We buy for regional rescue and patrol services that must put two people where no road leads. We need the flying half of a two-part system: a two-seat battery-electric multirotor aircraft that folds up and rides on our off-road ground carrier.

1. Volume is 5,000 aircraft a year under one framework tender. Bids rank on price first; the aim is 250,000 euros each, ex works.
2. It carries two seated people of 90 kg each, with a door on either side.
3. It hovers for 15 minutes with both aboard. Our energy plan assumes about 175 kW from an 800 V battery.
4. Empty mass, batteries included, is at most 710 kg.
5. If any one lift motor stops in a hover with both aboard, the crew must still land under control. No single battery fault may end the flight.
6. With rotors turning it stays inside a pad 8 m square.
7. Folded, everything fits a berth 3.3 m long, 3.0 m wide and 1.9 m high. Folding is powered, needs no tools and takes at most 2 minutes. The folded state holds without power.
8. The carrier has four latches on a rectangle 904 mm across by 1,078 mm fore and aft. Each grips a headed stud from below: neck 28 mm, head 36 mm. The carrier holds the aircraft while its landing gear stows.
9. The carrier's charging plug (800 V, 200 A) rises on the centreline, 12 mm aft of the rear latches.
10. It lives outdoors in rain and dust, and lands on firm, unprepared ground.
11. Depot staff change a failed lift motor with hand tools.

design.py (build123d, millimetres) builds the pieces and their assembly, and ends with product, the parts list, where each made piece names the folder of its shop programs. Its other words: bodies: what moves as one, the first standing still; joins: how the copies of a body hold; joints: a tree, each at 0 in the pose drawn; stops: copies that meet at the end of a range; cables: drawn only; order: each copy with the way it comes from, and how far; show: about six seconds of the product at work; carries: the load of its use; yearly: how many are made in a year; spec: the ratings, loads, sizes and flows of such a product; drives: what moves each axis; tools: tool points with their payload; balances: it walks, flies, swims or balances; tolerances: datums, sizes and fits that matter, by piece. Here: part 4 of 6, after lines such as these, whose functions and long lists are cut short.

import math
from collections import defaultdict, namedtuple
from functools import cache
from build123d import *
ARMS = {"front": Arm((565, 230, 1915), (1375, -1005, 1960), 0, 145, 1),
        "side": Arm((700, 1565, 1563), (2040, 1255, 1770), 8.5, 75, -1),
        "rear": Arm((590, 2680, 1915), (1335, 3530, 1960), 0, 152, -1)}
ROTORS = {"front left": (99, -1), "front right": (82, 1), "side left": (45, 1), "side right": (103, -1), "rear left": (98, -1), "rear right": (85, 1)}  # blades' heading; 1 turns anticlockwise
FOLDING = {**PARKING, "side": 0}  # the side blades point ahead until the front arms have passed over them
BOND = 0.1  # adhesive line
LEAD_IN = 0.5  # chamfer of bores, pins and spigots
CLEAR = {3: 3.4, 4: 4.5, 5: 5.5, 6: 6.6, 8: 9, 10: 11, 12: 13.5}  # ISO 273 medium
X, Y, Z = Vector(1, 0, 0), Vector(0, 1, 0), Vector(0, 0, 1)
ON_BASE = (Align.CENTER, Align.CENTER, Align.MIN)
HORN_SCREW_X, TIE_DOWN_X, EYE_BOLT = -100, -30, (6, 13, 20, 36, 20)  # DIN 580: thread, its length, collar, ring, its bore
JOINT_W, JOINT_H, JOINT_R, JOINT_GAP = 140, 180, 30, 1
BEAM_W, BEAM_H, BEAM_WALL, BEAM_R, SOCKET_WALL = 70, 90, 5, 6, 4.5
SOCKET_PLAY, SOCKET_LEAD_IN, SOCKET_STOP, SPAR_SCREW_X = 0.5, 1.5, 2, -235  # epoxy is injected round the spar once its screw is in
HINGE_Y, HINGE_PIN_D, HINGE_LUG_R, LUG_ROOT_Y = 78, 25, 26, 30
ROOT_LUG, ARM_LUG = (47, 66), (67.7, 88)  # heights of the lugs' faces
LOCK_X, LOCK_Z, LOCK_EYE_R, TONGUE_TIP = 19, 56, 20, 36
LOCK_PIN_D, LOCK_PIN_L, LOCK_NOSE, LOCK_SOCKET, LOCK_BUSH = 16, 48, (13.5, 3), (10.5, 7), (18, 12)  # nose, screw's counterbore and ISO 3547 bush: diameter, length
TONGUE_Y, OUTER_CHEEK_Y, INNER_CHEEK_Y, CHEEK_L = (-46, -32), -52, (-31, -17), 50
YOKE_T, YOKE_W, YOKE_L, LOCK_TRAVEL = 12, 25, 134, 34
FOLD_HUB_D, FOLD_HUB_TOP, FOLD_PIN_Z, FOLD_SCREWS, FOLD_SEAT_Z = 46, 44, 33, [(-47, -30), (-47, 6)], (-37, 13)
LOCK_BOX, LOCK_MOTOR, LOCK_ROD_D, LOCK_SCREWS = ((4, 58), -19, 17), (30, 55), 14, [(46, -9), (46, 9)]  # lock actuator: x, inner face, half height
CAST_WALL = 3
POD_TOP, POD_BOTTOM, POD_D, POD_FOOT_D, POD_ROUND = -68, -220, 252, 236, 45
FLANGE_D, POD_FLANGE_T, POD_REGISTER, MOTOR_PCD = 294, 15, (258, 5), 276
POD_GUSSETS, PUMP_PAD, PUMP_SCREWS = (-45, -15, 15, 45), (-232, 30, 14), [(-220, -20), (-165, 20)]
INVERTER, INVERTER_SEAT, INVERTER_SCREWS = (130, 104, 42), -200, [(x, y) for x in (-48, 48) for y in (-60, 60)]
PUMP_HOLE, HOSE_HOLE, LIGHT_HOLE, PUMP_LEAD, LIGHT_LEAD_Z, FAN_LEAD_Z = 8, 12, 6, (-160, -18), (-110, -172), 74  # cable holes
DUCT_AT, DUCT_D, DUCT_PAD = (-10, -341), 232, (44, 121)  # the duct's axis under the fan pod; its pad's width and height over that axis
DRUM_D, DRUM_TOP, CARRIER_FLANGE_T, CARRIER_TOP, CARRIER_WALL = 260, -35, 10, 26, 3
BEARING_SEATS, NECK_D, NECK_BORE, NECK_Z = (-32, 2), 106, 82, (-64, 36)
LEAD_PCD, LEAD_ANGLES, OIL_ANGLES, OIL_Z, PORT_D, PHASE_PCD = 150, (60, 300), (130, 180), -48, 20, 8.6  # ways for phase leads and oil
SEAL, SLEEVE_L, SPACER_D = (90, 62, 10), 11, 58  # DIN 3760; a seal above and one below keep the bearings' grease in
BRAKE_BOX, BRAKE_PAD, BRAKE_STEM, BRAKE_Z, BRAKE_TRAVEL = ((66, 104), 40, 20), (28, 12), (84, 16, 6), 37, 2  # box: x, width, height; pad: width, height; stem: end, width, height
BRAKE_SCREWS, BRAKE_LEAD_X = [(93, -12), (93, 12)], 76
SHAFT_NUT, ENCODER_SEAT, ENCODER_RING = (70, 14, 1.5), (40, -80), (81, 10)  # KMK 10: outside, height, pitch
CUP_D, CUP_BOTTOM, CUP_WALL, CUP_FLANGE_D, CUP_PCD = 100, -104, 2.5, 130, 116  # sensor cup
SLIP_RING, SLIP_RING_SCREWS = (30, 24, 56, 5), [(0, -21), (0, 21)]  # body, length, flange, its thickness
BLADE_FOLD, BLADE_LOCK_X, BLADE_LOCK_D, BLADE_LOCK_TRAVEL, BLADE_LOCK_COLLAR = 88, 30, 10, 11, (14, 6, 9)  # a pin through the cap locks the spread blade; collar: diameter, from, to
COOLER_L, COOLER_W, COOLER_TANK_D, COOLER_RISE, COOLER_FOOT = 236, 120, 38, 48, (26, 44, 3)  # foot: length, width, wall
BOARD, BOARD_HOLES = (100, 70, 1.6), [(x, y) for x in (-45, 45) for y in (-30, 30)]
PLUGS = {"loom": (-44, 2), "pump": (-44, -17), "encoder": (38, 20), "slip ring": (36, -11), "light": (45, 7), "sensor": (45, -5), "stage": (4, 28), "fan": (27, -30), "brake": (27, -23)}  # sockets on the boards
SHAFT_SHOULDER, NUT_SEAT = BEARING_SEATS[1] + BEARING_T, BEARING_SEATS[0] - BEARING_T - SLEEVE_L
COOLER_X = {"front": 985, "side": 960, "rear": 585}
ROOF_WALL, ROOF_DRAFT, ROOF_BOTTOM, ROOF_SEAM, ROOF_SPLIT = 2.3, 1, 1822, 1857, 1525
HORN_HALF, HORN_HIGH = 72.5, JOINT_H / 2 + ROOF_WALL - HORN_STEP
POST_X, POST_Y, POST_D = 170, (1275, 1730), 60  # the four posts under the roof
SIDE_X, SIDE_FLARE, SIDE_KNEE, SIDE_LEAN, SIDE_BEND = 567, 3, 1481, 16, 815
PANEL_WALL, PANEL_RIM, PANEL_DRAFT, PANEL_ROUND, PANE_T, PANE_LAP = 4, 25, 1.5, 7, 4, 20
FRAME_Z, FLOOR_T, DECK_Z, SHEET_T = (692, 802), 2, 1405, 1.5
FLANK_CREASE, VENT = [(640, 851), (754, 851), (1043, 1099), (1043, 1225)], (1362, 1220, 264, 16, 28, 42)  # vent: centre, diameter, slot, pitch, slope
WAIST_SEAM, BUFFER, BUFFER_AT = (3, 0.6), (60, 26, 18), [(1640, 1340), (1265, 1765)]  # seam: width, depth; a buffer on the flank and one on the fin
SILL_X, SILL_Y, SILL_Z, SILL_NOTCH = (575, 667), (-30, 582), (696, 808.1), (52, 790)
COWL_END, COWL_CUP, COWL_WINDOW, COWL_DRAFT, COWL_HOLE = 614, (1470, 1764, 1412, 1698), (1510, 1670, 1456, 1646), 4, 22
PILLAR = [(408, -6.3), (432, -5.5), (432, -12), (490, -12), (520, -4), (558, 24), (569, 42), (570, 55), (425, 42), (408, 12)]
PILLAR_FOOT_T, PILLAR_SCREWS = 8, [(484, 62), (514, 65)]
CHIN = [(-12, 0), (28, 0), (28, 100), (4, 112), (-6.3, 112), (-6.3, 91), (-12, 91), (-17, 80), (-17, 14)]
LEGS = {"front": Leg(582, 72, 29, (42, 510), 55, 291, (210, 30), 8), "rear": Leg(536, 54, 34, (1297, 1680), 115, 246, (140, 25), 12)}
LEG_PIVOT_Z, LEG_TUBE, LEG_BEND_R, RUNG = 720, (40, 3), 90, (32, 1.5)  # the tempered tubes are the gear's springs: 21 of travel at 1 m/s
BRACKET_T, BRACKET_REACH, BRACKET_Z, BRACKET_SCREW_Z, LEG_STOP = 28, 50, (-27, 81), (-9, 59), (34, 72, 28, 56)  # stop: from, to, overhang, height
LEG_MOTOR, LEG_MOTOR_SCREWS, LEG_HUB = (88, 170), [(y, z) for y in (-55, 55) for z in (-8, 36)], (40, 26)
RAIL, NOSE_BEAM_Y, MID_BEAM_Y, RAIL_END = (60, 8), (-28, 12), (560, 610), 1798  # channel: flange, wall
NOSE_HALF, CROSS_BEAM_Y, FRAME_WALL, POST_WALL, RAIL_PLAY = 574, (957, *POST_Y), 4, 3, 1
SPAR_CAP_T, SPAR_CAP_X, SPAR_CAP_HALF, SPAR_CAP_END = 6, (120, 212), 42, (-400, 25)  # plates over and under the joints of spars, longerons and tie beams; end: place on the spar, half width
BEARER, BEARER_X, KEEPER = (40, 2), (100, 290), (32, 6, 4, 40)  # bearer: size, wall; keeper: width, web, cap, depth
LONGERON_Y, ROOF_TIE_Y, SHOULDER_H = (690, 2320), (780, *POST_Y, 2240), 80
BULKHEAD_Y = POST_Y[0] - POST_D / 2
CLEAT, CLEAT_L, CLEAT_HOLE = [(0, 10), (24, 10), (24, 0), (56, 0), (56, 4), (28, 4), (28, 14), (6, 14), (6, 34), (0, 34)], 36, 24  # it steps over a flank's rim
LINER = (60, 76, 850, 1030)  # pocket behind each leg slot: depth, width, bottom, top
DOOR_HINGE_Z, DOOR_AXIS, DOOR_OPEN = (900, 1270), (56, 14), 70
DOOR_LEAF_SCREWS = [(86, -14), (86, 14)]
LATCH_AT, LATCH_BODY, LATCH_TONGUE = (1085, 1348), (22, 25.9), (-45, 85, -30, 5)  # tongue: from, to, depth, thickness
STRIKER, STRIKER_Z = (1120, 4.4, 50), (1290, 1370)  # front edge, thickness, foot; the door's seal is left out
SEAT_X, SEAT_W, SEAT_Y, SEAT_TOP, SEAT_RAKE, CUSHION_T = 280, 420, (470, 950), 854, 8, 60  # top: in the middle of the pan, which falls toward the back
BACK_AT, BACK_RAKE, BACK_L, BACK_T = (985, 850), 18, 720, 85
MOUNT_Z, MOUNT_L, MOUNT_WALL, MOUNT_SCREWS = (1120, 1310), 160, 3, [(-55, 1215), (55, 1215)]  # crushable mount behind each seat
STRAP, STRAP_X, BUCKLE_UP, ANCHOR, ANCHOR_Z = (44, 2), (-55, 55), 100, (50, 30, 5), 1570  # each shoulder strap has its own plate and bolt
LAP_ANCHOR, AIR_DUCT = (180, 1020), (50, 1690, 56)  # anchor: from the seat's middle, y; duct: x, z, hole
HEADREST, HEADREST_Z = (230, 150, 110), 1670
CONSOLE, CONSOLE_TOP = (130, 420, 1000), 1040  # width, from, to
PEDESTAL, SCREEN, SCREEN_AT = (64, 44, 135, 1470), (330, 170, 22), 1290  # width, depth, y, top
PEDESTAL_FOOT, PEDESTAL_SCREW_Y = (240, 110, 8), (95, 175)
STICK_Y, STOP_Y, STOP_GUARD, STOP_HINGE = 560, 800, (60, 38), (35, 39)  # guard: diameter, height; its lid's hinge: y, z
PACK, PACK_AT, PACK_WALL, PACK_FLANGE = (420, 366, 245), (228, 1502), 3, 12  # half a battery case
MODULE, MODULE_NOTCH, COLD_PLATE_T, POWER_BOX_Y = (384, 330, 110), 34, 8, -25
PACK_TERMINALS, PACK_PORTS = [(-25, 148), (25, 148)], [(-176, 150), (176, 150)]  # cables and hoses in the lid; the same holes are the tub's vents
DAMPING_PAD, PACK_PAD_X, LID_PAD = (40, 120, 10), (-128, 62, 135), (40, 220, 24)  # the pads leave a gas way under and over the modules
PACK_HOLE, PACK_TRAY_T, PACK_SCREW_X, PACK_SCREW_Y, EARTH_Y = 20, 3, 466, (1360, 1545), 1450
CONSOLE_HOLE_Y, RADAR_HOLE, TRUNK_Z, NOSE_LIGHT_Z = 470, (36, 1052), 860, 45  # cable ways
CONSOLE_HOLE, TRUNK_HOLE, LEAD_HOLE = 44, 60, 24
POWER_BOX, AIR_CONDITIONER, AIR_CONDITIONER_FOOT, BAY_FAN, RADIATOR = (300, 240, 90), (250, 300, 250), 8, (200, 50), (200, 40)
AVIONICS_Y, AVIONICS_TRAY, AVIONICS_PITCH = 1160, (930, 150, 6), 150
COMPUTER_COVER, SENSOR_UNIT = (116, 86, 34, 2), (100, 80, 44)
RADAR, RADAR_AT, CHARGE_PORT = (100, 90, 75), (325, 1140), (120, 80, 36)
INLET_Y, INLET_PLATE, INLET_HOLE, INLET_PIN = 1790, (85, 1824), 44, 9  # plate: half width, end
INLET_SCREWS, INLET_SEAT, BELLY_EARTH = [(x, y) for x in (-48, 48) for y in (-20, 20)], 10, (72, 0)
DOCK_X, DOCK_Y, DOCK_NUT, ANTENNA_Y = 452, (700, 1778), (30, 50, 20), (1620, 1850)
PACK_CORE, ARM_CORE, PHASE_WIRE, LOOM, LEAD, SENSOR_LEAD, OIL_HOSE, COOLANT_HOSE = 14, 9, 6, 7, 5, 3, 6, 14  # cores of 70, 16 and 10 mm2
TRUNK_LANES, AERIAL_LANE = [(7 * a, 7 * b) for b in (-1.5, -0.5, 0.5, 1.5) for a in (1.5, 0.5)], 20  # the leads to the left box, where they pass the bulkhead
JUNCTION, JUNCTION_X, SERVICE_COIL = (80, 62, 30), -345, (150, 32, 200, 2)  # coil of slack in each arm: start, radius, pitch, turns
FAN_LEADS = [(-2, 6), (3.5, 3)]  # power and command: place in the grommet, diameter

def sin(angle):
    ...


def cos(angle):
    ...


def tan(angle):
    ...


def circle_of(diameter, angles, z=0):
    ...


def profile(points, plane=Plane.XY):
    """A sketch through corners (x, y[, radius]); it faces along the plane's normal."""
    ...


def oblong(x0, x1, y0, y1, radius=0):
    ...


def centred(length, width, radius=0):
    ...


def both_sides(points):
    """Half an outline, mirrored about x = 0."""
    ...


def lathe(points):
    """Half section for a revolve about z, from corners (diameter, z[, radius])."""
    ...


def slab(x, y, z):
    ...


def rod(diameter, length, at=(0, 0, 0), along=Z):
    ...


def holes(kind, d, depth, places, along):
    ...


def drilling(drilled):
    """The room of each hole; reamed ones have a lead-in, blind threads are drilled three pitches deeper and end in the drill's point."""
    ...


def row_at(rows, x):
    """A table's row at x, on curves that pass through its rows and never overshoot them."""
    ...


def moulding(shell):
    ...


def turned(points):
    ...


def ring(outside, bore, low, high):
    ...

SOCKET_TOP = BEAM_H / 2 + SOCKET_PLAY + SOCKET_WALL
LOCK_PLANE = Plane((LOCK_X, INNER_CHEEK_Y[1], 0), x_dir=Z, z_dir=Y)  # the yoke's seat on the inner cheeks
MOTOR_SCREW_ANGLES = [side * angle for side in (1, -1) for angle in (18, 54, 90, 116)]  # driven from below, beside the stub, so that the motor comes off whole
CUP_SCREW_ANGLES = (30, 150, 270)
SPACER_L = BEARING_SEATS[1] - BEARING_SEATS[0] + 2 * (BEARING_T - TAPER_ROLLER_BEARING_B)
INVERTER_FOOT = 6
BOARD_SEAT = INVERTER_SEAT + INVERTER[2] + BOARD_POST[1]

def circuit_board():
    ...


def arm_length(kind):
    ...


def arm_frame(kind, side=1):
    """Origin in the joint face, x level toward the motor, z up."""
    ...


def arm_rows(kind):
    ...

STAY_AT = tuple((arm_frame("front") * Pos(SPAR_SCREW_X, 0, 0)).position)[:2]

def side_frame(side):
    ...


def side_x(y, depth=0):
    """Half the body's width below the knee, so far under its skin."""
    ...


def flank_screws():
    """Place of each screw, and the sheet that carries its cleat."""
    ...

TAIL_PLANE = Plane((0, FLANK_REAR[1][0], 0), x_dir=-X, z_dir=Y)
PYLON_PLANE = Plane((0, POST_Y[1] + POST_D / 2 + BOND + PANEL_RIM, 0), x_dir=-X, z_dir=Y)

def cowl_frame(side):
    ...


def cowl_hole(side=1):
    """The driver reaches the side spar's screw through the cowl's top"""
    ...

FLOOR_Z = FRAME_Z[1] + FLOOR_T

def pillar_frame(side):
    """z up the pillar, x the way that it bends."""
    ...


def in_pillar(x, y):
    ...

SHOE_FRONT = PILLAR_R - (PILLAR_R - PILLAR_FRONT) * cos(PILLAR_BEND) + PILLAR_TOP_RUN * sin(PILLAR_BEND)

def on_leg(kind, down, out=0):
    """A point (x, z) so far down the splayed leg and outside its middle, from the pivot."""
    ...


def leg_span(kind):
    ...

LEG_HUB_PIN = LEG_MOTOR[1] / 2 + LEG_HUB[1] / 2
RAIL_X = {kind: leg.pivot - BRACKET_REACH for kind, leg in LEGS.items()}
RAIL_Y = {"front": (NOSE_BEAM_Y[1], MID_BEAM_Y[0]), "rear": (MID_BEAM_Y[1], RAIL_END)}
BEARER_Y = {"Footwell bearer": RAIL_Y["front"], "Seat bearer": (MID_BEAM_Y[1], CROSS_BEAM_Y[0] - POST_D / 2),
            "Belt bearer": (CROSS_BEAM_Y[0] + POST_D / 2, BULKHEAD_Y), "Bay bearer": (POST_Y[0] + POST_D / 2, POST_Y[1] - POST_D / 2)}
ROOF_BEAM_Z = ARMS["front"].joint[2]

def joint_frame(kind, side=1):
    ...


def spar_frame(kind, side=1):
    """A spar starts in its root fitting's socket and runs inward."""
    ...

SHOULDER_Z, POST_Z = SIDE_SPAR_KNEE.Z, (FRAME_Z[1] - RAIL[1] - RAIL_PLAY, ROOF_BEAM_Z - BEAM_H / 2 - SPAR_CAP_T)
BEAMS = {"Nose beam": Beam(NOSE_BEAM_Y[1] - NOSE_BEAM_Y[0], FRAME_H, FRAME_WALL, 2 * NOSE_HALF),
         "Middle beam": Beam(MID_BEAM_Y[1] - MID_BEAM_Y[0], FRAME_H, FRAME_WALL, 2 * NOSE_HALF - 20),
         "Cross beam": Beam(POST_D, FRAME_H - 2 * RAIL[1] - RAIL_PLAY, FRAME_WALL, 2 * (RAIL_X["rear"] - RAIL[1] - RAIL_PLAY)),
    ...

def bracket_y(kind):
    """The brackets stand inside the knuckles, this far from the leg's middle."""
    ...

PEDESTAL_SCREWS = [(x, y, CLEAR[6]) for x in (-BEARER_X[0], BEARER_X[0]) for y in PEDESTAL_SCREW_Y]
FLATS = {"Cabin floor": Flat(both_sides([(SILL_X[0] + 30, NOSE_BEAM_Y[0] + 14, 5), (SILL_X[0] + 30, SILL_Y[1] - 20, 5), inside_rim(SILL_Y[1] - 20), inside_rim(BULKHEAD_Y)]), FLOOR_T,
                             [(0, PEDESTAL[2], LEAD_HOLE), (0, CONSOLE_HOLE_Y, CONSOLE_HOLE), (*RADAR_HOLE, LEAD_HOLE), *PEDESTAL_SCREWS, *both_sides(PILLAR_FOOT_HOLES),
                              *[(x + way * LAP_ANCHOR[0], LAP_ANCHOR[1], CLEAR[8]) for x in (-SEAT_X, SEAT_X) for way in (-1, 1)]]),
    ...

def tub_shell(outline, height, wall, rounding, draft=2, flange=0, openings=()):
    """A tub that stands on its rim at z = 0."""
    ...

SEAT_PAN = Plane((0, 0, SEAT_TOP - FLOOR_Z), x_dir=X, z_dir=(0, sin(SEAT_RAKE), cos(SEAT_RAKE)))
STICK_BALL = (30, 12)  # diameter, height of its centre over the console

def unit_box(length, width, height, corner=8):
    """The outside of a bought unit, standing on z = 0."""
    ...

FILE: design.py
# ======== Door fittings, in the side panels' coordinates about the hinge pin or the latch's axis

DOOR_LEAF_THREADS = holes("tapped through", 6, 8, [(x - DOOR_AXIS[0], y, -DOOR_AXIS[1]) for x, y in DOOR_LEAF_SCREWS], Z)


def make_door_hinge_frame_leaf():
    face = [(side_frame(1).inverse() * Pos(*PILLAR[k], 0)).position for k in (4, 5, 6)]
    foot = [(p.X - DOOR_AXIS[0] - BOND / 2, p.Z - DOOR_AXIS[1] + BOND / 2) for p in face]
    with BuildPart() as leaf:
        extrude(profile([*foot, (-6, -9), (8, -9, 7), (8, 8, 7), (-16, 8, 10), (foot[1][0] - 8, foot[1][1] + 4), (foot[0][0] - 5, foot[0][1] + 4)], Plane.XZ), 36, both=True)
        add(slab((-14, 10), (-24.1, 24.1), (-11, 10)), mode=Mode.SUBTRACT)
        add(rod(8, 60, (0, -30, 0), Y))
    return leaf.part


def make_door_hinge_door_leaf():
    with BuildPart() as leaf:
        extrude(profile([(-7, 7, 6), (-7, -7, 6), (10, -7), (16, -DOOR_AXIS[1]), (42, -DOOR_AXIS[1]), (42, 8 - DOOR_AXIS[1], 3), (22, 8 - DOOR_AXIS[1]), (7, 7, 4)], Plane.XZ), 24, both=True)
        add([rod(8.05, 60, (0, -30, 0), Y), *drilling(DOOR_LEAF_THREADS)], mode=Mode.SUBTRACT)
    return leaf.part


def make_door_latch_housing():
    d, length = LATCH_BODY
    return turned([(12.1, -length - 4), (d, -length - 4), (d, 0), (34, 0), (30, 4), (12.1, 4)])


LATCH_THREAD = holes("tapped", 6, 14, [(0, 0, LATCH_TONGUE[2] - LATCH_TONGUE[3] + 0.3)], Z)


def make_door_latch_handle():
    seat, thick = LATCH_TONGUE[2:]
    with BuildPart() as handle:
        add(rod(12, 8 - seat, (0, 0, seat)))
        extrude(profile(oblong(-70, 12, -10, 10, 9), Plane.XY.offset(4.1)), 9)
        extrude(profile(centred(8, 8), Plane.XY.offset(seat)), 0.3 - thick)
        add(drilling(LATCH_THREAD), mode=Mode.SUBTRACT)
    return handle.part


def make_door_latch_tongue():
    with BuildPart() as tongue:
        with BuildSketch(Plane.XY.offset(LATCH_TONGUE[2])):
            add(profile(oblong(*LATCH_TONGUE[:2], -10, 10, 9)))
            Rectangle(8.1, 8.1, mode=Mode.SUBTRACT)
        extrude(amount=-LATCH_TONGUE[3])
    return tongue.part


def striker_section():
    """In plan: the door's rim shuts on its outer face, and the tongue turns in behind it."""
    (fore, thick, foot), aft, depth = STRIKER, BULKHEAD_Y - SHEET_T, PANEL_RIM + BOND
    heel = side_x(aft, depth)
    return [(side_x(fore, depth), fore), (heel, aft), (heel - foot, aft), (heel - foot, aft - thick), *[(side_x(y, depth + thick), y) for y in (aft - thick, fore)]]


def make_door_striker():
    with BuildPart() as striker:
        extrude(profile(striker_section()), (STRIKER_Z[1] - STRIKER_Z[0]) / 2, both=True)
    return striker.part


# ======== Batteries and avionics


def battery_case_shell():
    return tub_shell(centred(*PACK[:2], 20), PACK[2], PACK_WALL, 10, draft=1, flange=PACK_FLANGE, openings=[Solid.make_cone(PACK_HOLE / 2, PACK_HOLE / 2 + 0.2, PACK_WALL, Plane((x, y, PACK[2] - PACK_WALL))) for x, y in PACK_TERMINALS + PACK_PORTS])


def make_battery_case_half():
    return moulding(battery_case_shell())


MODULE_Z = [PACK_WALL - PACK[2] + DAMPING_PAD[2] + k * MODULE[2] + (k + 1) // 2 * COLD_PLATE_T for k in range(4)]  # each module has one face on a cold plate


def make_battery_module():
    with BuildPart() as module:
        extrude(profile(centred(*MODULE[:2], 8)), MODULE[2])
        with GridLocations(30, MODULE[1], 10, 2):
            Box(3, 6, MODULE[2], align=ON_BASE, mode=Mode.SUBTRACT)
        with Locations(*[(way * MODULE[0] / 2, MODULE[1] / 2) for way in (1, -1)]):
            Box(2 * MODULE_NOTCH, 2 * MODULE_NOTCH, MODULE[2], align=ON_BASE, mode=Mode.SUBTRACT)
    return module.part


def make_cold_plate():
    with BuildPart() as plate:
        extrude(profile(centred(*MODULE[:2], 8)), COLD_PLATE_T)
    return plate.part


def make_lid_pad():
    return unit_box(*LID_PAD, 4)


def make_battery_radiator():
    size, deep = RADIATOR
    with BuildPart() as radiator:
        with BuildSketch():
            RectangleRounded(size, size, 8)
            with GridLocations(1, 12, 1, 13):
                Rectangle(size - 50, 7, mode=Mode.SUBTRACT)
        extrude(amount=deep)
    return radiator.part


def make_power_distribution_box():
    return unit_box(*POWER_BOX)


def make_air_conditioner():
    with BuildPart() as unit:
        add(Pos(0, 0, AIR_CONDITIONER_FOOT) * unit_box(*AIR_CONDITIONER))
        Box(2 * POST_X + BEAM_W - 2 * BEAM_R, AIR_CONDITIONER[1] - 60, AIR_CONDITIONER_FOOT, align=ON_BASE)
    return unit.part


def make_bay_fan():
    d, deep = BAY_FAN
    with BuildPart() as fan:
        revolve(lathe(oblong(d - 10, d, 0, deep)), Axis.Z)
        Cylinder(d / 6, deep, align=ON_BASE)
        with PolarLocations(d / 4 + 8, 7):
            Box(d / 2 - 22, 24, 4, align=ON_BASE)
    return fan.part


def make_radar_altimeter():
    return unit_box(*RADAR)


def make_charge_connector():
    with BuildPart() as connector:
        add(unit_box(*CHARGE_PORT))
        with Locations(*[(x, y, CHARGE_PORT[2]) for x, y in INLET_SCREWS]):
            CounterBoreHole(CLEAR[6] / 2, 5.5, CHARGE_PORT[2] - INLET_SEAT)
    return connector.part


DOCK_PIN = [(CLEAR[12], 0), (40, 0), (40, 6), (28, 6), (28, 20), (36, 20), (36, 25), (26, 36), (20, 36), (20, 22), (CLEAR[12], 22)]
DOCK_THREAD = holes("tapped through", 12, DOCK_NUT[2], [(0, 0, 0)], Z)


def make_docking_stud():
    return turned(DOCK_PIN)


def make_docking_block():
    """The stud's nut; the rail's web keeps it from turning."""
    with BuildPart() as block:
        Box(*DOCK_NUT, align=ON_BASE)
        add(drilling(DOCK_THREAD), mode=Mode.SUBTRACT)
    return block.part


def slot_liner_shell():
    depth, width, bottom, top = LINER
    return tub_shell(centred(width, top - bottom, 16), depth, 2.5, 8, flange=10)


def make_slot_liner():
    return moulding(slot_liner_shell())


AVIONICS_X = [AVIONICS_PITCH * (k - 2.5) for k in range(6)]
COMPUTER_X, SENSOR_X = AVIONICS_X[::2], AVIONICS_X[1::2]
COVER_SCREW_Y = COMPUTER_COVER[1] / 2 + 7
TRAY_HOLES = (holes("tapped through", 3, AVIONICS_TRAY[2], [(at + x, y, AVIONICS_TRAY[2]) for at in COMPUTER_X for x, y in BOARD_HOLES], -Z)
              + holes("tapped through", 4, AVIONICS_TRAY[2], [(at, y, AVIONICS_TRAY[2]) for at in AVIONICS_X for y in (-COVER_SCREW_Y, COVER_SCREW_Y)], -Z))


def make_avionics_tray():
    with BuildPart() as tray:
        Box(*AVIONICS_TRAY, align=ON_BASE)
        add(drilling(TRAY_HOLES), mode=Mode.SUBTRACT)
    return tray.part


def make_damping_pad():
    return unit_box(*DAMPING_PAD, 4)


def grommet(hole, length):
    """An edge guard whose collar lies on z = 0."""
    wall = 1 + hole / 40
    return turned([(hole - 2 * wall, -length), (hole - BOND, -length), (hole - BOND, 0), (hole + 3 * wall, 0), (hole + 3 * wall, wall), (hole - 2 * wall, wall)])


def gland_section(hole, length):
    wall = 1 + hole / 40
    return [(0, -length), (hole - BOND, -length), (hole - BOND, 0), (hole + 3 * wall, 0), (hole + 3 * wall, wall), (0, wall)]


def gland(hole, length, *bores):
    """A grommet that seals round each of its cables (x, y, diameter)."""
    with BuildPart() as seal:
        revolve(lathe(gland_section(hole, length)), Axis.Z)
        for x, y, d in bores:
            with Locations((x, y)):
                Hole(d / 2)
    return seal.part


def make_phase_gland():
    return gland(PORT_D, CARRIER_WALL, *[(x, y, PHASE_WIRE) for x, y, _ in circle_of(PHASE_PCD, (0, 120, 240))])


def make_hose_gland():
    return gland(PORT_D, CARRIER_WALL, (0, 0, OIL_HOSE))


def make_cowl_plug():
    return turned(gland_section(COWL_HOLE, PANEL_WALL))


def make_fan_grommet():
    return gland(HOSE_HOLE, 14, *[(x, 0, d) for x, d in FAN_LEADS])


def make_inlet_gland():
    return gland(INLET_HOLE, RAIL[1], *[(x, y, PACK_CORE) for x in (-INLET_PIN, INLET_PIN) for y in (-INLET_PIN, INLET_PIN)])


def make_pod_grommet():
    return gland(PUMP_HOLE, PUMP_PAD[2], (0, 0, LEAD))


def make_floor_grommet():
    return grommet(CONSOLE_HOLE, FLOOR_T + 1)


def make_bulkhead_grommet():
    return gland(TRUNK_HOLE, SHEET_T + 1, *both_sides([(AERIAL_LANE, 0, SENSOR_LEAD), *[(x, z, LEAD) for x, z in TRUNK_LANES]]))


def make_lead_grommet():
    return grommet(LEAD_HOLE, FLOOR_T + 1)


def make_hose_grommet():
    return gland(HOSE_HOLE, 14, (0, 0, OIL_HOSE))


def make_light_grommet():
    return gland(LIGHT_HOLE, CAST_WALL + 1, (0, 0, SENSOR_LEAD))


def pack_plug(bore):
    return turned([(bore, -PACK_WALL), (PACK_HOLE - BOND, -PACK_WALL), (PACK_HOLE + 3 * BOND, 0), (PACK_HOLE + 8, 0), (PACK_HOLE + 6, 3), (bore, 3)])


def make_pack_grommet():
    return pack_plug(PACK_CORE)


def make_pack_vent():
    return pack_plug(0)


def make_board_spacer():
    return ring(6, 3.2, 0, 5)


def make_flight_computer_board():
    return circuit_board()


def computer_cover_shell():
    length, width, high, wall = COMPUTER_COVER
    return tub_shell(centred(length, width, 8), high, wall, 4, flange=13)


COVER_HOLES = holes("plain", CLEAR[4], COMPUTER_COVER[3], [(0, y, 0) for y in (-COVER_SCREW_Y, COVER_SCREW_Y)], Z) + holes("plain", 14, COMPUTER_COVER[3], [(*PLUGS["loom"], COMPUTER_COVER[2])], -Z)


def make_computer_cover():
    with BuildPart() as cover:
        add(moulding(computer_cover_shell()))
        add(drilling(COVER_HOLES), mode=Mode.SUBTRACT)
    return cover.part


def sensor_unit(height):
    with BuildPart() as unit:
        add(unit_box(*SENSOR_UNIT[:2], height))
        with BuildSketch():
            RectangleRounded(30, 2 * COVER_SCREW_Y + 14, 6)
            with Locations((0, -COVER_SCREW_Y), (0, COVER_SCREW_Y)):
                Circle(CLEAR[4] / 2, mode=Mode.SUBTRACT)
        extrude(amount=COMPUTER_COVER[3])
    return unit.part


def make_navigation_unit():
    return sensor_unit(SENSOR_UNIT[2])


def make_attitude_reference():
    return sensor_unit(SENSOR_UNIT[2] - 10)


# ======== Layout: where each copy stands, what it moves with, what holds it and how it goes in

PLACES, BODIES, JOINS, JOINTS, STOPS, DRIVES, CABLES, ORDER = defaultdict(list), defaultdict(list), [], [], [], [], [], []
AIRFRAME, WORLD, SIDES = "airframe", Location(), {1: "left", -1: "right"}
UPSIDE_DOWN = Rot(180, 0, 0)


def spot(frame, at=(0, 0, 0)):
    return [round(v, 3) for v in (frame * Pos(*at)).position]


def heading(frame, way):
    return [round(v, 6) for v in (frame * Pos(*way)).position - frame.position]


def facing(at, z_dir, x_dir=None):
    return Location(Plane(at, x_dir=x_dir, z_dir=z_dir))


def either_way_up(side, z, thickness):
    """A sheet that serves the right side when it is turned over."""
    return Pos(0, 0, z + thickness * (side < 0)) * Rot(0, 90 - 90 * side, 0)


class Bench:
    """Assembly steps in one frame and on one body: on the aircraft itself, or on a named group that is built aside."""

    def __init__(self, frame=WORLD, body=AIRFRAME, group=None, steps=ORDER):
        self.frame, self.body, self.group, self.steps = frame, body, group, [] if group else steps

    def at(self, frame=None, body=None):
        return Bench(frame or self.frame, body or self.body, steps=self.steps)

    def aside(self, group, frame=None, body=None):
        return Bench(frame or self.frame, body or self.body, group)

    def copy(self, piece, place=WORLD, body=None, **joins):
        PLACES[piece].append(self.frame * place)
        name = f"{piece}-{len(PLACES[piece])}"
        BODIES[body or self.body].append(name)
        JOINS.extend([name, other, how] for how, others in joins.items() for other in ([others] if isinstance(others, str) else others))
        return name

    def move(self, names, *moves):
        """The copies come in by these moves, which are listed from their place outward."""
        step = {"put": list(names)}
        if len(moves) > 1:
            step["path"] = [heading(self.frame, move) for move in moves]
        elif moves:
            step.update({"from": heading(self.frame, moves[0].normalized()), "travel": round(moves[0].length)})
        self.steps.append(step)

    def fit(self, piece, place=WORLD, *moves, **joins):
        self.move([name := self.copy(piece, place, **joins)], *moves)
        return name

    def pour(self, piece, place, **joins):
        self.steps.append({"put": [name := self.copy(piece, place, **joins)], "in_place": "poured"})
        return name

    def mount(self, bench, *moves):
        ORDER.append({"group": bench.group, "steps": bench.steps})
        self.move(["@" + bench.group], *moves)

    def screws(self, piece, seats, outward, travel=40, *onward):
        """All screws are bought with a dry thread lock on their threads."""
        self.move([self.copy(piece + " with thread lock" * ("nut" not in piece), facing(seat, outward)) for seat in seats], outward * travel, *onward)

    def cross_pin(self, at, outward, into):
        self.fit("Grooved pin", facing(at, outward), outward * 50, press=into)


def joint(name, kind, on, moves, frame, at, axis, limits=None, **words):
    JOINTS.append({"name": name, "type": kind, "on": on, "moves": moves, "at": spot(frame, at), "axis": heading(frame, axis), **({"range": limits} if limits else {}), **words})


def drive(name, fixed, moving, rated, peak, speed, brake=True):
    DRIVES.append({"joint": name, "by": [fixed, moving], "rated": rated, "peak": peak, "speed": speed, "brake": brake})


def lay_frame():
    """The welded load frame, with its floors."""
    line, middle, held = Bench(), sum(FRAME_Z) / 2, {}

    def across(piece, y, z, *moves, bench=line, **joins):
        return bench.fit(piece, facing((-BEAMS[piece].length / 2, y, z), X, Y), *moves, **joins)

    def rails(kind, beams):
        return [line.fit(f"{SIDES[side].title()} {kind} rail", facing((side * RAIL_X[kind], RAIL_Y[kind][0], middle), Y, Z * -side), X * side * 200, weld=beams) for side in SIDES]
    waist = across("Middle beam", sum(MID_BEAM_Y) / 2, middle)
    front = rails("front", waist)
    nose = across("Nose beam", sum(NOSE_BEAM_Y) / 2, middle, Y * -60, weld=front)
    rear = rails("rear", waist)
    cross = [across("Cross beam", y, middle - RAIL_PLAY / 2, Y * (RAIL_END + 60 - y), weld=rear) for y in CROSS_BEAM_Y]
    level, bearers = FRAME_Z[1] - BEARER[0] / 2, {}
    for (piece, (fore, _)), beams, places in zip(BEARER_Y.items(), ((nose, waist), (waist, cross[0]), cross[:2], cross[1:]), (BEARER_X, BEARER_X[:1], BEARER_X[:1], BEARER_X)):
        bearers[piece] = [line.fit(piece, facing((side * x, fore, level), Y, X), Z * 60, weld=beams) for side in SIDES for x in places]
    line.fit("Tray keeper", facing((0, BEARER_Y["Bay bearer"][0], FRAME_Z[1]), Y, -X), Z * 60, weld=cross[1:])
    inlet = line.fit("Inlet plate", Pos(0, 0, FRAME_Z[0]), Z * -40, weld=cross[-1])
    posts = {side: [line.fit("Post", Pos(side * POST_X, y, POST_Z[0]), Z * 60, weld=beam) for y, beam in zip(POST_Y, cross[1:])] for side in SIDES}
    for side in SIDES:
        line.fit("Belt stub", facing((side * (POST_X + BEAM_W / 2), POST_Y[0], ANCHOR_Z), X * side, Z * side), X * side * 40, weld=posts[side][0])
    through = line.fit("Side spar", WORLD, Z * 500, weld=[posts[side][1] for side in SIDES])
    for side in SIDES:
        line.fit("Shoulder beam", facing((side * POST_X, POST_Y[0] + POST_D / 2, SHOULDER_Z), Y, X), X * side * -100, weld=[posts[side][0], through])
    roof = line.aside("roof frame")
    longerons = {side: roof.fit("Longeron", facing((side * POST_X, LONGERON_Y[0], ROOF_BEAM_Z), Y, X), Z * 60) for side in SIDES}
    ties = [across("Tie beam", y, ROOF_BEAM_Z, Z * 120, bench=roof, weld=longerons.values()) for y in ROOF_TIE_Y]
    for kind in ARMS:
        for side in SIDES:
            held[kind, side] = through if kind == "side" else roof.fit(f"{kind.title()} spar", spar_frame(kind, side), X * side * 60, weld=longerons[side])
    for way, z in ((1, ROOF_BEAM_Z + BEAM_H / 2), (-1, POST_Z[1])):
        caps = []
        for side in SIDES:
            under = [longerons[side], held["front", side], held["rear", side], ties[0], ties[-1], *caps, *posts[side] * (way < 0)]
            caps.append(roof.fit("Spar cap", either_way_up(side, z, SPAR_CAP_T), Z * way * 40, weld=under))
    line.mount(roof, Z * 60)
    line.fit("Inlet gland", Pos(0, INLET_Y, FRAME_Z[0] + RAIL[1]), Z * 20, glue=inlet)
    for side, rail_copy in zip(SIDES, rear):
        line.move([line.copy("Docking block", Location((side * DOCK_X, y, FRAME_Z[0] + RAIL[1]), (0, 0, 90)), glue=rail_copy) for y in DOCK_Y], X * side * -80)
    floor = line.fit("Cabin floor", Pos(0, 0, FRAME_Z[1]), Z * 60, glue=[nose, waist, *front, *rear, *bearers["Footwell bearer"], *bearers["Seat bearer"], *bearers["Belt bearer"]])
    bulkhead = line.fit("Bulkhead", facing((0, BULKHEAD_Y, 0), -Y, X), Y * -1300, glue=[posts[side][0] for side in SIDES])
    line.fit("Floor grommet", Pos(0, CONSOLE_HOLE_Y, FLOOR_Z), Z * 20, glue=floor)
    line.move([line.copy("Lead grommet", Pos(*at, FLOOR_Z), glue=floor) for at in ((0, PEDESTAL[2]), RADAR_HOLE)], Z * 20)
    line.fit("Bulkhead grommet", facing((0, BULKHEAD_Y, TRUNK_Z), Y, X), Y * 20, glue=bulkhead)
    return held, posts


def leg_frame(kind, side):
    return Location((side * LEGS[kind].pivot, sum(LEGS[kind].tubes) / 2, LEG_PIVOT_Z), (0, 0, 90 - 90 * side))

def lay_leg(kind, side):
    leg, name, frame, half = LEGS[kind], f"{kind} {SIDES[side]} leg", leg_frame(kind, side), leg_span(kind) / 2
    down, (x, z) = Vector(sin(leg.splay), 0, -cos(leg.splay)), on_leg(kind, 0)
    bench = Bench(frame, name, name)
    tubes, fixed = bench.at(frame * facing((x, -side * sum(leg.tubes) / 2, z), down.cross(Y * side), down)), bench.at(body=AIRFRAME)
    if kind == "front":
        sides = [tubes.fit("Front leg loop")] * 2
    else:
        foot = tubes.fit("Rear leg foot")
        sides = [tubes.fit("Rear leg strut", facing((leg.start, y, 0), X), X * -80, weld=foot) for y in leg.tubes]
    tubes.fit(f"{kind.title()} rung", facing((leg.rung, sum(leg.tubes) / 2, 0), X, Y), X * -leg.rung, weld=sorted(set(sides)))
    knuckles = [bench.fit(f"{kind.title()} knuckle", Pos(0, y, 0), down * -50, weld=tube) for y, tube in zip((-side * half, side * half), sides)]
    brackets = []
    for way in (1, -1):
        block = fixed.aside(f"{name} bracket {way}")
        brackets.append(block.fit("Leg bracket", Pos(0, way * bracket_y(kind), 0)))
        block.fit("Leg bush", facing((0, way * (bracket_y(kind) + BRACKET_T / 2), 0), Y * way), Y * way * 60, press=brackets[-1])
        fixed.mount(block, Z * 120)
    case, output = fixed.copy("Leg actuator case"), bench.copy("Leg actuator output", facing((0, 0, 0), Y, X))
    bench.move([case, output], Z * 120)
    shaft = bench.fit(f"{kind.title()} leg shaft", facing((0, 0, 0), Y, X), Y * (2 * half + 60))
    for y, hub in zip((-side * half, side * half, LEG_HUB_PIN), (*knuckles, output)):
        bench.cross_pin((0, y, 0), Z, [hub, shaft])
    line = Bench(frame)
    line.mount(bench, X * 200)
    line.screws("Screw M12x25", [(-BRACKET_REACH - RAIL[1], way * bracket_y(kind), z) for way in (1, -1) for z in BRACKET_SCREW_Z], -X, 80, Z * -200)
    line.screws("Screw M8x20", [(-BRACKET_REACH - RAIL[1], y, z) for y, z in LEG_MOTOR_SCREWS], -X, 80, Z * -200)
    joint(name, "hinge", AIRFRAME, name, frame, (0, 0, 0), Y, [0, 90 + leg.splay - leg.stack * (side < 0)])
    STOPS.append({"joint": name, "at": 0, "between": [knuckles[side > 0], brackets[0]]})
    drive(name, case, output, 150, 300, 10)


def lay_rear_bay(posts):
    line = Bench()
    for side in SIDES:
        pack = line.aside(f"{SIDES[side]} battery", Pos(side * PACK_AT[0], PACK_AT[1], FRAME_Z[1] + PACK_TRAY_T + PACK[2]))
        tray = pack.at(WORLD).fit("Battery tray", either_way_up(side, FRAME_Z[1], PACK_TRAY_T))
        tub = pack.fit("Battery case half", UPSIDE_DOWN, Z * 40, glue=tray)
        pack.move([pack.copy("Pack vent", UPSIDE_DOWN * Pos(*at, PACK[2]), glue=tub) for at in PACK_TERMINALS + PACK_PORTS], Z * -20)
        pack.move(under := [pack.copy("Damping pad", Pos(side * x, y, PACK_WALL - PACK[2]), glue=tub) for x in PACK_PAD_X for y in (-75, 75)], Z * 260)
        for k, z in enumerate(MODULE_Z):
            if k % 2:
                under = pack.fit("Cold plate", Pos(0, 0, z - COLD_PLATE_T), Z * 260, glue=under)  # heat-conducting adhesive
            under = pack.fit("Battery module", Pos(0, 0, z), Z * 260, glue=under)
        top = (MODULE_Z[-1] + MODULE[2] + PACK[2] - PACK_WALL - LID_PAD[2]) / 2
        pack.move([pack.copy("Lid pad", Pos(way * (MODULE[0] / 2 - LID_PAD[0]), 0, top), glue=under) for way in (1, -1)], Z * 30)
        lid = pack.fit("Battery case half", WORLD, Z * 260, glue=tub)
        pack.move([pack.copy("Pack grommet", Pos(*at, PACK[2]), glue=lid) for at in PACK_TERMINALS + PACK_PORTS], Z * 20)
        pack.fit("Power distribution box", Pos(0, POWER_BOX_Y, PACK[2]), Z * 40, glue=lid)
        line.mount(pack, X * side * 15, Z * 60, X * side * 800)
        line.screws("Screw M8x12", [(side * PACK_SCREW_X, y, FRAME_Z[1] + PACK_TRAY_T) for y in PACK_SCREW_Y], Z)
        line.screws("Screw M8x12", [(side * PACK_SCREW_X, EARTH_Y, FRAME_Z[1])], Z)  # the earth strap's, on a bare spot of the rail
    line.fit("Air conditioner", Pos(0, sum(POST_Y) / 2, SHOULDER_Z + SHOULDER_H / 2), Z * 60, X * 800, glue=["Shoulder beam-1", "Shoulder beam-2"])
    for side, hand in SIDES.items():
        line.fit(f"{hand.title()} shoulder cowl", cowl_frame(side), X * side * 500, glue=posts[side])
    belly = line.fit("Belly panel", Pos(0, 0, FRAME_Z[0] - FLATS["Belly panel"].thickness), Z * -60, glue=["Left rear rail-1", "Right rear rail-1", "Middle beam-1"])
    below = line.at(Pos(0, 0, FRAME_Z[0] - FLATS["Belly panel"].thickness))
    below.fit("Radar altimeter", Pos(*RADAR_AT) * UPSIDE_DOWN, Z * -40, glue=belly)
    below.fit("Charge connector", Pos(0, INLET_Y) * UPSIDE_DOWN, Z * -40)
    below.screws("Screw M6x20", [(x, INLET_Y + y, -INLET_SEAT) for x, y in INLET_SCREWS], -Z, 60)
    below.screws("Screw M6x12", [(BELLY_EARTH[0], INLET_Y + BELLY_EARTH[1], 0)], -Z)  # on a bare spot: it earths the belly panel
    for x, y in [(side * DOCK_X, y) for side in SIDES for y in DOCK_Y]:
        below.fit("Docking stud", Pos(x, y) * UPSIDE_DOWN, Z * -40)
        below.screws("Screw M12x50", [(x, y, -DOCK_PIN[-1][1])], -Z, 80)


def lay_cabin():
    line = Bench(Pos(0, 0, FLOOR_Z))
    pads = [line.fit("Damping pad", Pos(x, AVIONICS_Y, 0), Z * 30, glue="Cabin floor-1") for x in (-420, 0, 420)]
    rack = line.aside("avionics", Pos(0, AVIONICS_Y, FLOOR_Z + DAMPING_PAD[2] + AVIONICS_TRAY[2]))
    rack.fit("Avionics tray", Pos(0, 0, -AVIONICS_TRAY[2]), glue=pads)
    for at in COMPUTER_X:
        rack.move([rack.copy("Board spacer", Pos(at + x, y, 0)) for x, y in BOARD_HOLES], Z * 30)
        rack.fit("Flight computer board", Pos(at, 0, 5), Z * 50)
        rack.screws("Screw M3x12", [(at + x, y, 5 + BOARD[2]) for x, y in BOARD_HOLES], Z)
        rack.fit("Computer cover", Pos(at, 0, 0), Z * 50)
    for at, piece in zip(SENSOR_X, ("Navigation unit", "Attitude reference", "Navigation unit")):
        rack.fit(piece, Pos(at, 0, 0), Z * 50)
    rack.screws("Screw M4x8", [(x, y, COMPUTER_COVER[3]) for x in AVIONICS_X for y in (-COVER_SCREW_Y, COVER_SCREW_Y)], Z)
    line.mount(rack, Z * 60)
    console = line.fit("Console", WORLD, Z * 60, glue="Cabin floor-1")
    desk = line.at(Pos(0, STICK_Y, CONSOLE_TOP))
    desk.move([desk.copy("Control stick base", glue=console), desk.copy("Control stick grip", body="stick")], Z * 80)
    joint("stick", "ball", AIRFRAME, "stick", desk.frame, (0, 0, STICK_BALL[1]), Z, [-18, 18], holds_by=["Control stick base-1", "Control stick grip-1"])  # its own springs centre it
    desk = line.at(Pos(0, STOP_Y, CONSOLE_TOP))
    desk.move(guard := [desk.copy("Stop button", glue=console), desk.copy("Stop button lid", body="stop lid")], Z * 60)
    joint("stop lid", "hinge", AIRFRAME, "stop lid", desk.frame, (0, *STOP_HINGE), -X, [0, 100], holds_by=guard)
    stand = line.aside("pedestal")
    pedestal = stand.fit("Screen pedestal", Pos(0, PEDESTAL[2], PEDESTAL_FOOT[2]), Z * 40, weld=stand.fit("Pedestal foot"))
    line.mount(stand, Z * 40)
    line.screws("Screw M6x60", [(x, y, PEDESTAL_FOOT[2]) for x, y, _ in PEDESTAL_SCREWS], Z, 80)
    line.screws("Lock nut M6", [(x, y, -FLOOR_T - BEARER[0]) for x, y, _ in PEDESTAL_SCREWS], -Z)
    room = line.at(WORLD)
    room.fit("Screen", facing((0, PEDESTAL[2] + PEDESTAL[1] / 2, SCREEN_AT), Y, X), Y * 40, glue=pedestal)
    room.fit("Pedestal camera", Pos(0, *PEDESTAL[2:]), Z * 40, glue=pedestal)
    for side in SIDES:
        x, forward = side * SEAT_X, Vector(0, -cos(BACK_RAKE), sin(BACK_RAKE))
        base = line.fit("Seat base", Pos(x, sum(SEAT_Y) / 2, 0), Z * 260, glue="Cabin floor-1")
        mount = room.fit("Seat mount", Pos(x, 0, 0), Y * -40)
        room.screws("Screw M8x16", [(x + dx, BULKHEAD_Y, z) for dx, z in MOUNT_SCREWS], Y)
        for dx, z in MOUNT_SCREWS:
            room.screws("Lock nut M8", [(x + dx, BULKHEAD_Y - SHEET_T - MOUNT_WALL, z)], -Y, 15, X * dx)
        shell = room.fit("Seat back", facing((x, *BACK_AT), -forward, -X), X * side * 500, glue=mount)
        room.fit("Back cushion", facing((x, *BACK_AT), forward, X), X * side * 500, glue=shell)
        room.fit("Harness", Pos(x, 0, 0), Z * 28, Y * -100, Vector(0, -250, 60))
        for way, screw, under in ((side, "Screw M8x30", RAIL[1]), (-side, "Screw M8x60", BEARER[0])):
            room.screws(screw, [(x + way * LAP_ANCHOR[0], LAP_ANCHOR[1], FRAME_Z[1] - under)], -Z, 150)
            room.screws("Lock nut M8", [(x + way * LAP_ANCHOR[0], LAP_ANCHOR[1], FLOOR_Z + ANCHOR[2])], Z, 20, Y * 40)
        room.screws("Screw M8x80", [(x + dx, BULKHEAD_Y + POST_D, ANCHOR_Z) for dx in STRAP_X], Y, 90)
        room.screws("Lock nut M8", [(x + dx, BULKHEAD_Y - SHEET_T - ANCHOR[2], ANCHOR_Z) for dx in STRAP_X], -Y, 20, Z * 40)
        line.fit("Seat cushion", Pos(x, sum(SEAT_Y) / 2, 0) * Location(SEAT_PAN) * Pos(0, -40, 0), Z * 30, Y * -200, glue=base)
        room.fit("Headrest", facing((x, BULKHEAD_Y - SHEET_T, HEADREST_Z), -Y, X), Y * -60, glue="Bulkhead-1")


def lay_skin(spars, posts):
    """Everything of the skin that goes on before the root fittings."""
    line = Bench()
    roof = line.fit("Lower roof shell", WORLD, Y * -1100, glue=[posts[side][0] for side in SIDES])
    line.fit("Lower tail shell", WORLD, Y * 1100, glue=[posts[side][1] for side in SIDES])
    for (kind, side), spar_copy in spars.items():
        line.at(joint_frame(kind, side)).fit("Arm junction", Pos(JUNCTION_X, 0, -BEAM_H / 2) * UPSIDE_DOWN, Z * -2, X * 400, glue=spar_copy)
    decks, pillars = [], []
    for side, hand in SIDES.items():
        panels, hand = line.at(side_frame(side)), hand.title()
        line.fit("Sill cover", Location((0, sum(SILL_Y) / 2, 0), (0, 0, 90 - 90 * side)), Z * 130, glue="Cabin floor-1")
        decks.append(line.fit("Deck panel", either_way_up(side, DECK_Z, SHEET_T), X * side * 700, glue=[f"{hand} shoulder cowl-1", *posts[side]]))
        sheets = {"floor": "Cabin floor-1", "tray": f"Battery tray-{len(decks)}", "deck": decks[-1]}
        for y, z, sheet in flank_screws():
            way = -1 if sheet == "deck" else 1
            panels.fit("Flank cleat", facing((side * y, z - way * CLEAT_HOLE, -PANEL_WALL), X * way, -Z), Z * 80, glue=sheets[sheet])
        striker = line.fit("Door striker", either_way_up(side, sum(STRIKER_Z) / 2, 0), Y * -40, glue="Bulkhead-1")
        lining = panels.aside(f"{hand} flank")
        flank = lining.fit(f"{hand} flank")
        fan = lining.fit("Bay fan", Pos(side * VENT[0], VENT[1], -PANEL_WALL) * UPSIDE_DOWN, Z * -60, glue=flank)
        lining.fit("Battery radiator", Pos(side * VENT[0], VENT[1], -PANEL_WALL - BAY_FAN[1]) * UPSIDE_DOWN, Z * -60, glue=fan)
        for y in LEGS["rear"].tubes:
            lining.fit("Slot liner", Pos(side * y, sum(LINER[2:]) / 2, -PANEL_RIM) * UPSIDE_DOWN, Z * -40, glue=flank)
        panels.mount(lining, Z * 250)
        panels.screws("Button screw M5x10", [(side * y, z, 0) for y, z, _ in flank_screws()], Z)
        quarter = panels.fit(f"{hand} quarter panel", WORLD, Z * 160, glue=[decks[-1], striker])
        fin = panels.fit(f"{hand} shoulder fin", WORLD, Z * 160, glue=quarter)
        for panel, (y, z) in zip((flank, fin), BUFFER_AT):
            lean = SIDE_LEAN * (z > SIDE_KNEE)
            panels.fit("Stowage buffer", Location((side * y, z, (SIDE_KNEE - z) * tan(lean)), (-lean, 0, 0)), Z * 30, glue=panel)
        line.fit("Roof stay", Pos(side * STAY_AT[0], STAY_AT[1], ROOF_BOTTOM - BOND), Z * -60, glue=roof)
        upright = line.aside(f"{hand} pillar")
        pillars.append(upright.fit(f"{hand} pillar", pillar_frame(side), Z * 40, weld=upright.fit("Pillar foot", either_way_up(side, FLOOR_Z, PILLAR_FOOT_T))))
        shoe = Location((SHOE_FRONT, side * in_pillar(*STAY_AT)[1], ROOF_BOTTOM - BOND - FLOOR_Z), (90, 0, 0))
        upright.fit("Pillar shoe", pillar_frame(side) * shoe, Z * 60, weld=pillars[-1], glue=roof)
        line.mount(upright, Y * -600)
        line.screws("Screw M8x20", [(side * x, y, FLOOR_Z + PILLAR_FOOT_T) for x, y in PILLAR_SCREWS], Z)
    line.fit("Tail cover", Location(TAIL_PLANE), Y * 200, glue=decks)
    line.fit("Pylon grille", Location(PYLON_PLANE), Y * 200, glue=[posts[side][1] for side in SIDES])
    chin = line.fit("Chin rail", Pos(0, 0, FLOOR_Z), Y * -100, glue=["Cabin floor-1", *pillars])
    line.fit("Nose light", facing((0, CHIN[-1][0], FLOOR_Z + NOSE_LIGHT_Z), -Y, X), Y * -30, glue=chin)


def hinge_frame(kind, side):
    return joint_frame(kind, side) * (WORLD if ARMS[kind].hinge_side * side > 0 else UPSIDE_DOWN)


def motor_frame(kind, side):
    return arm_frame(kind, side) * Pos(arm_length(kind), 0, ARMS[kind].motor[2] - ARMS[kind].joint[2])


def rotor_frame(kind, side):
    return Location(motor_frame(kind, side).position, (0, 0, ROTORS[f"{kind} {SIDES[side]}"][0]))


def cooler_frame(kind, side):
    """On top of the arm; the rear arms carry theirs on the hinge's flank."""
    fore, aft = (row_at(arm_rows(kind), COOLER_X[kind] + x) for x in (-COOLER_L / 2, COOLER_L / 2))
    way = ARMS[kind].hinge_side * side
    feet = [Vector(r[0], way * r[3], (fore[1] + fore[2] + aft[1] + aft[2]) / 4) if kind == "rear" else Vector(r[0], 0, r[2]) for r in (fore, aft)]
    along = (feet[1] - feet[0]).normalized()
    return arm_frame(kind, side) * facing((feet[0] + feet[1]) / 2, along.cross(Z * -way if kind == "rear" else Y), along) * Pos(0, 0, BOND)


def fan_frame(side):
    return motor_frame("side", side) * facing((DUCT_AT[0], 0, DUCT_AT[1]), Y * -side, X * side)


def rotor_index(kind, side, angle):
    """How far a rotor turns for its folded blades to point at that angle from the arm."""
    start, turn = ROTORS[f"{kind} {SIDES[side]}"]
    return round((arm_frame(kind, side).orientation.Z - 90 - start) * turn) % 360 + side * turn * angle


def before_folding(kind, side):
    """The lock is open, the rotor indexed and its blades folded; a front arm also waits for the side arm."""
    name = f"{kind} {SIDES[side]}"
    first = {**before_folding("side", side), f"side {SIDES[side]} arm fold": ARMS["side"].fold} if kind == "front" else {}
    blades = {f"{name} rotor blade {k} {move}": end for k in (1, 2) for move, end in (("lock", BLADE_LOCK_TRAVEL), ("fold", BLADE_FOLD))}
    return {**first, f"{name} rotor": rotor_index(kind, side, FOLDING[kind]), **blades, f"{name} arm lock": LOCK_TRAVEL}


def lay_lock_bushes(bench, fitting, y, *moves):
    bench.move([bench.copy("Lock bush", facing((LOCK_X, y, z), Y), press=fitting) for z in (-LOCK_Z, LOCK_Z)], *moves)


def lay_root(kind, side, spar_copy):
    """The fixed half of an arm's joint, with the fold actuator."""
    arm = f"{kind} {SIDES[side]} arm"
    bench = Bench(hinge_frame(kind, side), group=f"{arm} root")
    fitting = bench.fit("Root fitting", glue=[spar_copy, *{"front": ["Lower roof shell-1"], "side": [], "rear": ["Lower tail shell-1"]}[kind]])
    for way in (1, -1):
        bench.fit("Hinge bush", facing((0, HINGE_Y, way * ROOT_LUG[1]), Z * way), Z * way * 45, press=fitting)
    lay_lock_bushes(bench, fitting, sum(TONGUE_Y) / 2, Y * -40)
    case, output = bench.copy("Fold actuator case"), bench.copy("Fold actuator output", Pos(0, HINGE_Y, 0), arm)
    bench.move([case, output], X * 150)
    bench.screws("Button screw M8x20", [(x, JOINT_W / 2, z) for x, z in FOLD_SCREWS], Y)
    line = Bench(joint_frame(kind, side))
    line.mount(bench, X * 320)
    line.screws("Screw M10x160" if kind == "front" else "Screw M10x16", [(SPAR_SCREW_X, 0, SOCKET_TOP)], Z, 180)
    line.screws("Button screw M6x10", [(TIE_DOWN_X, 0, JOINT_H / 2)], Z)
    line.fit("Eye bolt", facing((TIE_DOWN_X, 0, -JOINT_H / 2), -Z, X), Z * -20)
    if kind == "side":
        Bench(cowl_frame(side)).fit("Cowl plug", facing((hole := cowl_hole(side)).at, -hole.along), hole.along * -20, glue=f"{SIDES[side].title()} shoulder cowl-1")
    else:
        line.screws("Button screw M5x10", [(HORN_SCREW_X, 0, -HORN_HIGH)], -Z, 15)
    joint(f"{arm} fold", "hinge", AIRFRAME, arm, bench.frame, (0, HINGE_Y, 0), Z, [0, ARMS[kind].fold], after=before_folding(kind, side))
    drive(f"{arm} fold", case, output, 120, 240, 5)
    return fitting, output


def lay_lock(arm, frame):
    """The moving half of an arm's joint, with its lock."""
    bench, lock = Bench(frame, arm, f"{arm} fitting"), f"{arm} lock"
    fitting = bench.fit("Arm fitting")
    lay_lock_bushes(bench, fitting, sum(INNER_CHEEK_Y) / 2, Y * -60)
    lay_lock_bushes(bench, fitting, OUTER_CHEEK_Y - LOCK_BUSH[1] / 2 - LEAD_IN, Y * -30)
    case, ram = bench.copy("Lock actuator case"), bench.copy("Lock actuator rod", Location(LOCK_PLANE), lock)
    bench.move([case, ram], X * -140)
    bench.screws("Button screw M6x16", [(x, -JOINT_W / 2, z) for x, z in LOCK_SCREWS], -Y)
    bolt = bench.at(frame * Location(LOCK_PLANE), lock)
    yoke = bench.fit("Lock yoke", Location(LOCK_PLANE), X * -80, body=lock)
    bolt.screws("Button screw M6x20", [(0, 0, YOKE_T)], Z)
    joint(lock, "slide", arm, lock, bolt.frame, (0, 0, 0), Z, [0, LOCK_TRAVEL])
    STOPS.extend([{"joint": lock, "at": 0, "between": [yoke, fitting]}, {"joint": lock, "at": LOCK_TRAVEL, "between": [ram, case]}])
    drive(lock, case, ram, 1000, 1500, 6)
    return bench, fitting


def lay_motor(bench, rotor, turning):
    """Inverter and lift motor in a pod; the shaft's holes are turned as the rotor stands."""
    bench.fit("Inverter power stage", WORLD, Z * 150)
    bench.screws("Screw M5x16", [(x, y, INVERTER_SEAT + INVERTER_FOOT) for x, y in INVERTER_SCREWS], Z)
    bench.fit("Motor controller board", Pos(0, 0, BOARD_SEAT), Z * 100)
    bench.screws("Screw M3x8", [(x, y, BOARD_SEAT + BOARD[2]) for x, y in BOARD_HOLES], Z)
    core = bench.aside(f"{rotor} motor")
    spin = core.at(turning, rotor)
    carrier = core.fit("Stator carrier")
    for at in circle_of(DRUM_D, OIL_ANGLES, OIL_Z):
        core.fit("Hose grommet", facing(at, outward := Vector(*at[:2]).normalized()), outward * 20, glue=carrier)
    for piece, angles in (("Phase gland", LEAD_ANGLES), ("Hose gland", OIL_ANGLES)):
        core.move([core.copy(piece, Rot(0, 0, angle) * Pos(LEAD_PCD / 2, 0, CARRIER_TOP), glue=carrier) for angle in angles], Z * 20)
    core.fit("Light grommet", facing((BRAKE_LEAD_X, 0, CARRIER_TOP - CARRIER_WALL), -Z), Z * -110, glue=carrier)
    brake = f"{rotor} brake"
    case, pad = core.copy("Rotor brake case"), core.copy("Rotor brake pad", body=brake)
    core.move([case, pad], Z * 40)
    core.screws("Screw M6x12", [(x, y, CARRIER_TOP - CARRIER_WALL) for x, y in BRAKE_SCREWS], -Z, 110)

    def bearing(way, **joins):
        seat = facing((0, 0, BEARING_SEATS[way > 0]), Z * way)
        core.move([core.copy("Taper roller bearing outer ring", seat, press=carrier), cone := spin.copy("Taper roller bearing inner ring", seat, **joins)], Z * way * 70)
        return cone
    upper = bearing(1)
    core.fit("Shaft seal", Pos(0, 0, NECK_Z[1] - SEAL[2]), Z * 30, press=carrier)
    shaft = spin.fit("Rotor shaft", WORLD, Z * 150, press=upper)  # a tube through the open neck backs the cone
    spin.fit("Bearing spacer", Pos(0, 0, (sum(BEARING_SEATS) - SPACER_L) / 2), Z * -110)
    bearing(-1, press=shaft)  # pressed by a plate that bears on both rings
    spin.fit("Seal sleeve", Pos(0, 0, NUT_SEAT), Z * -50)
    core.fit("Shaft seal", Pos(0, 0, NECK_Z[0] + SEAL[2]) * UPSIDE_DOWN, Z * -50, press=carrier)
    joint(brake, "slide", bench.body, brake, bench.frame, (BRAKE_BOX[0][0], 0, BRAKE_Z + BRAKE_STEM[2] / 2), -X, [0, BRAKE_TRAVEL])
    STOPS.extend([{"joint": brake, "at": 0, "between": [pad, case]}, {"joint": brake, "at": BRAKE_TRAVEL, "between": [pad, shaft]}])
    drive(brake, case, pad, 1000, 1200, 2)
    spin.fit("Shaft nut", Pos(0, 0, NUT_SEAT - SHAFT_NUT[1]), Z * -40)
    spin.fit("Encoder ring", WORLD, Z * -30, glue=shaft)
    cup = core.aside(f"{rotor} sensors")
    cup.fit("Encoder reader", WORLD, Z * 50, glue=cup.fit("Sensor cup"))
    cup.move([cup.copy("Slip ring stator"), cup.copy("Slip ring rotor", body=rotor, glue=shaft)], Z * -60)
    cup.screws("Screw M4x8", [(x, y, CUP_BOTTOM + CUP_WALL) for x, y in SLIP_RING_SCREWS], Z)
    core.mount(cup, Z * -60)
    core.screws("Screw M5x12", circle_of(CUP_PCD, CUP_SCREW_ANGLES, NECK_Z[0] - CUP_WALL), -Z)
    bench.mount(core, Z * 100)
    for way in (1, -1):
        bench.screws("Screw M8x25", circle_of(MOTOR_PCD, [angle for angle in MOTOR_SCREW_ANGLES if angle * way > 0], POD_TOP - POD_FLANGE_T), -Z, 28, Y * way * 200)
    stator = bench.fit("Lift motor stator", WORLD, Z * 100, glue=carrier)
    bell = spin.aside(f"{rotor} bell")
    magnets = bell.fit("Lift motor rotor", WORLD, Z * -80, glue=bell.fit("Motor bell"))
    bench.mount(bell, Z * 120)
    return stator, magnets
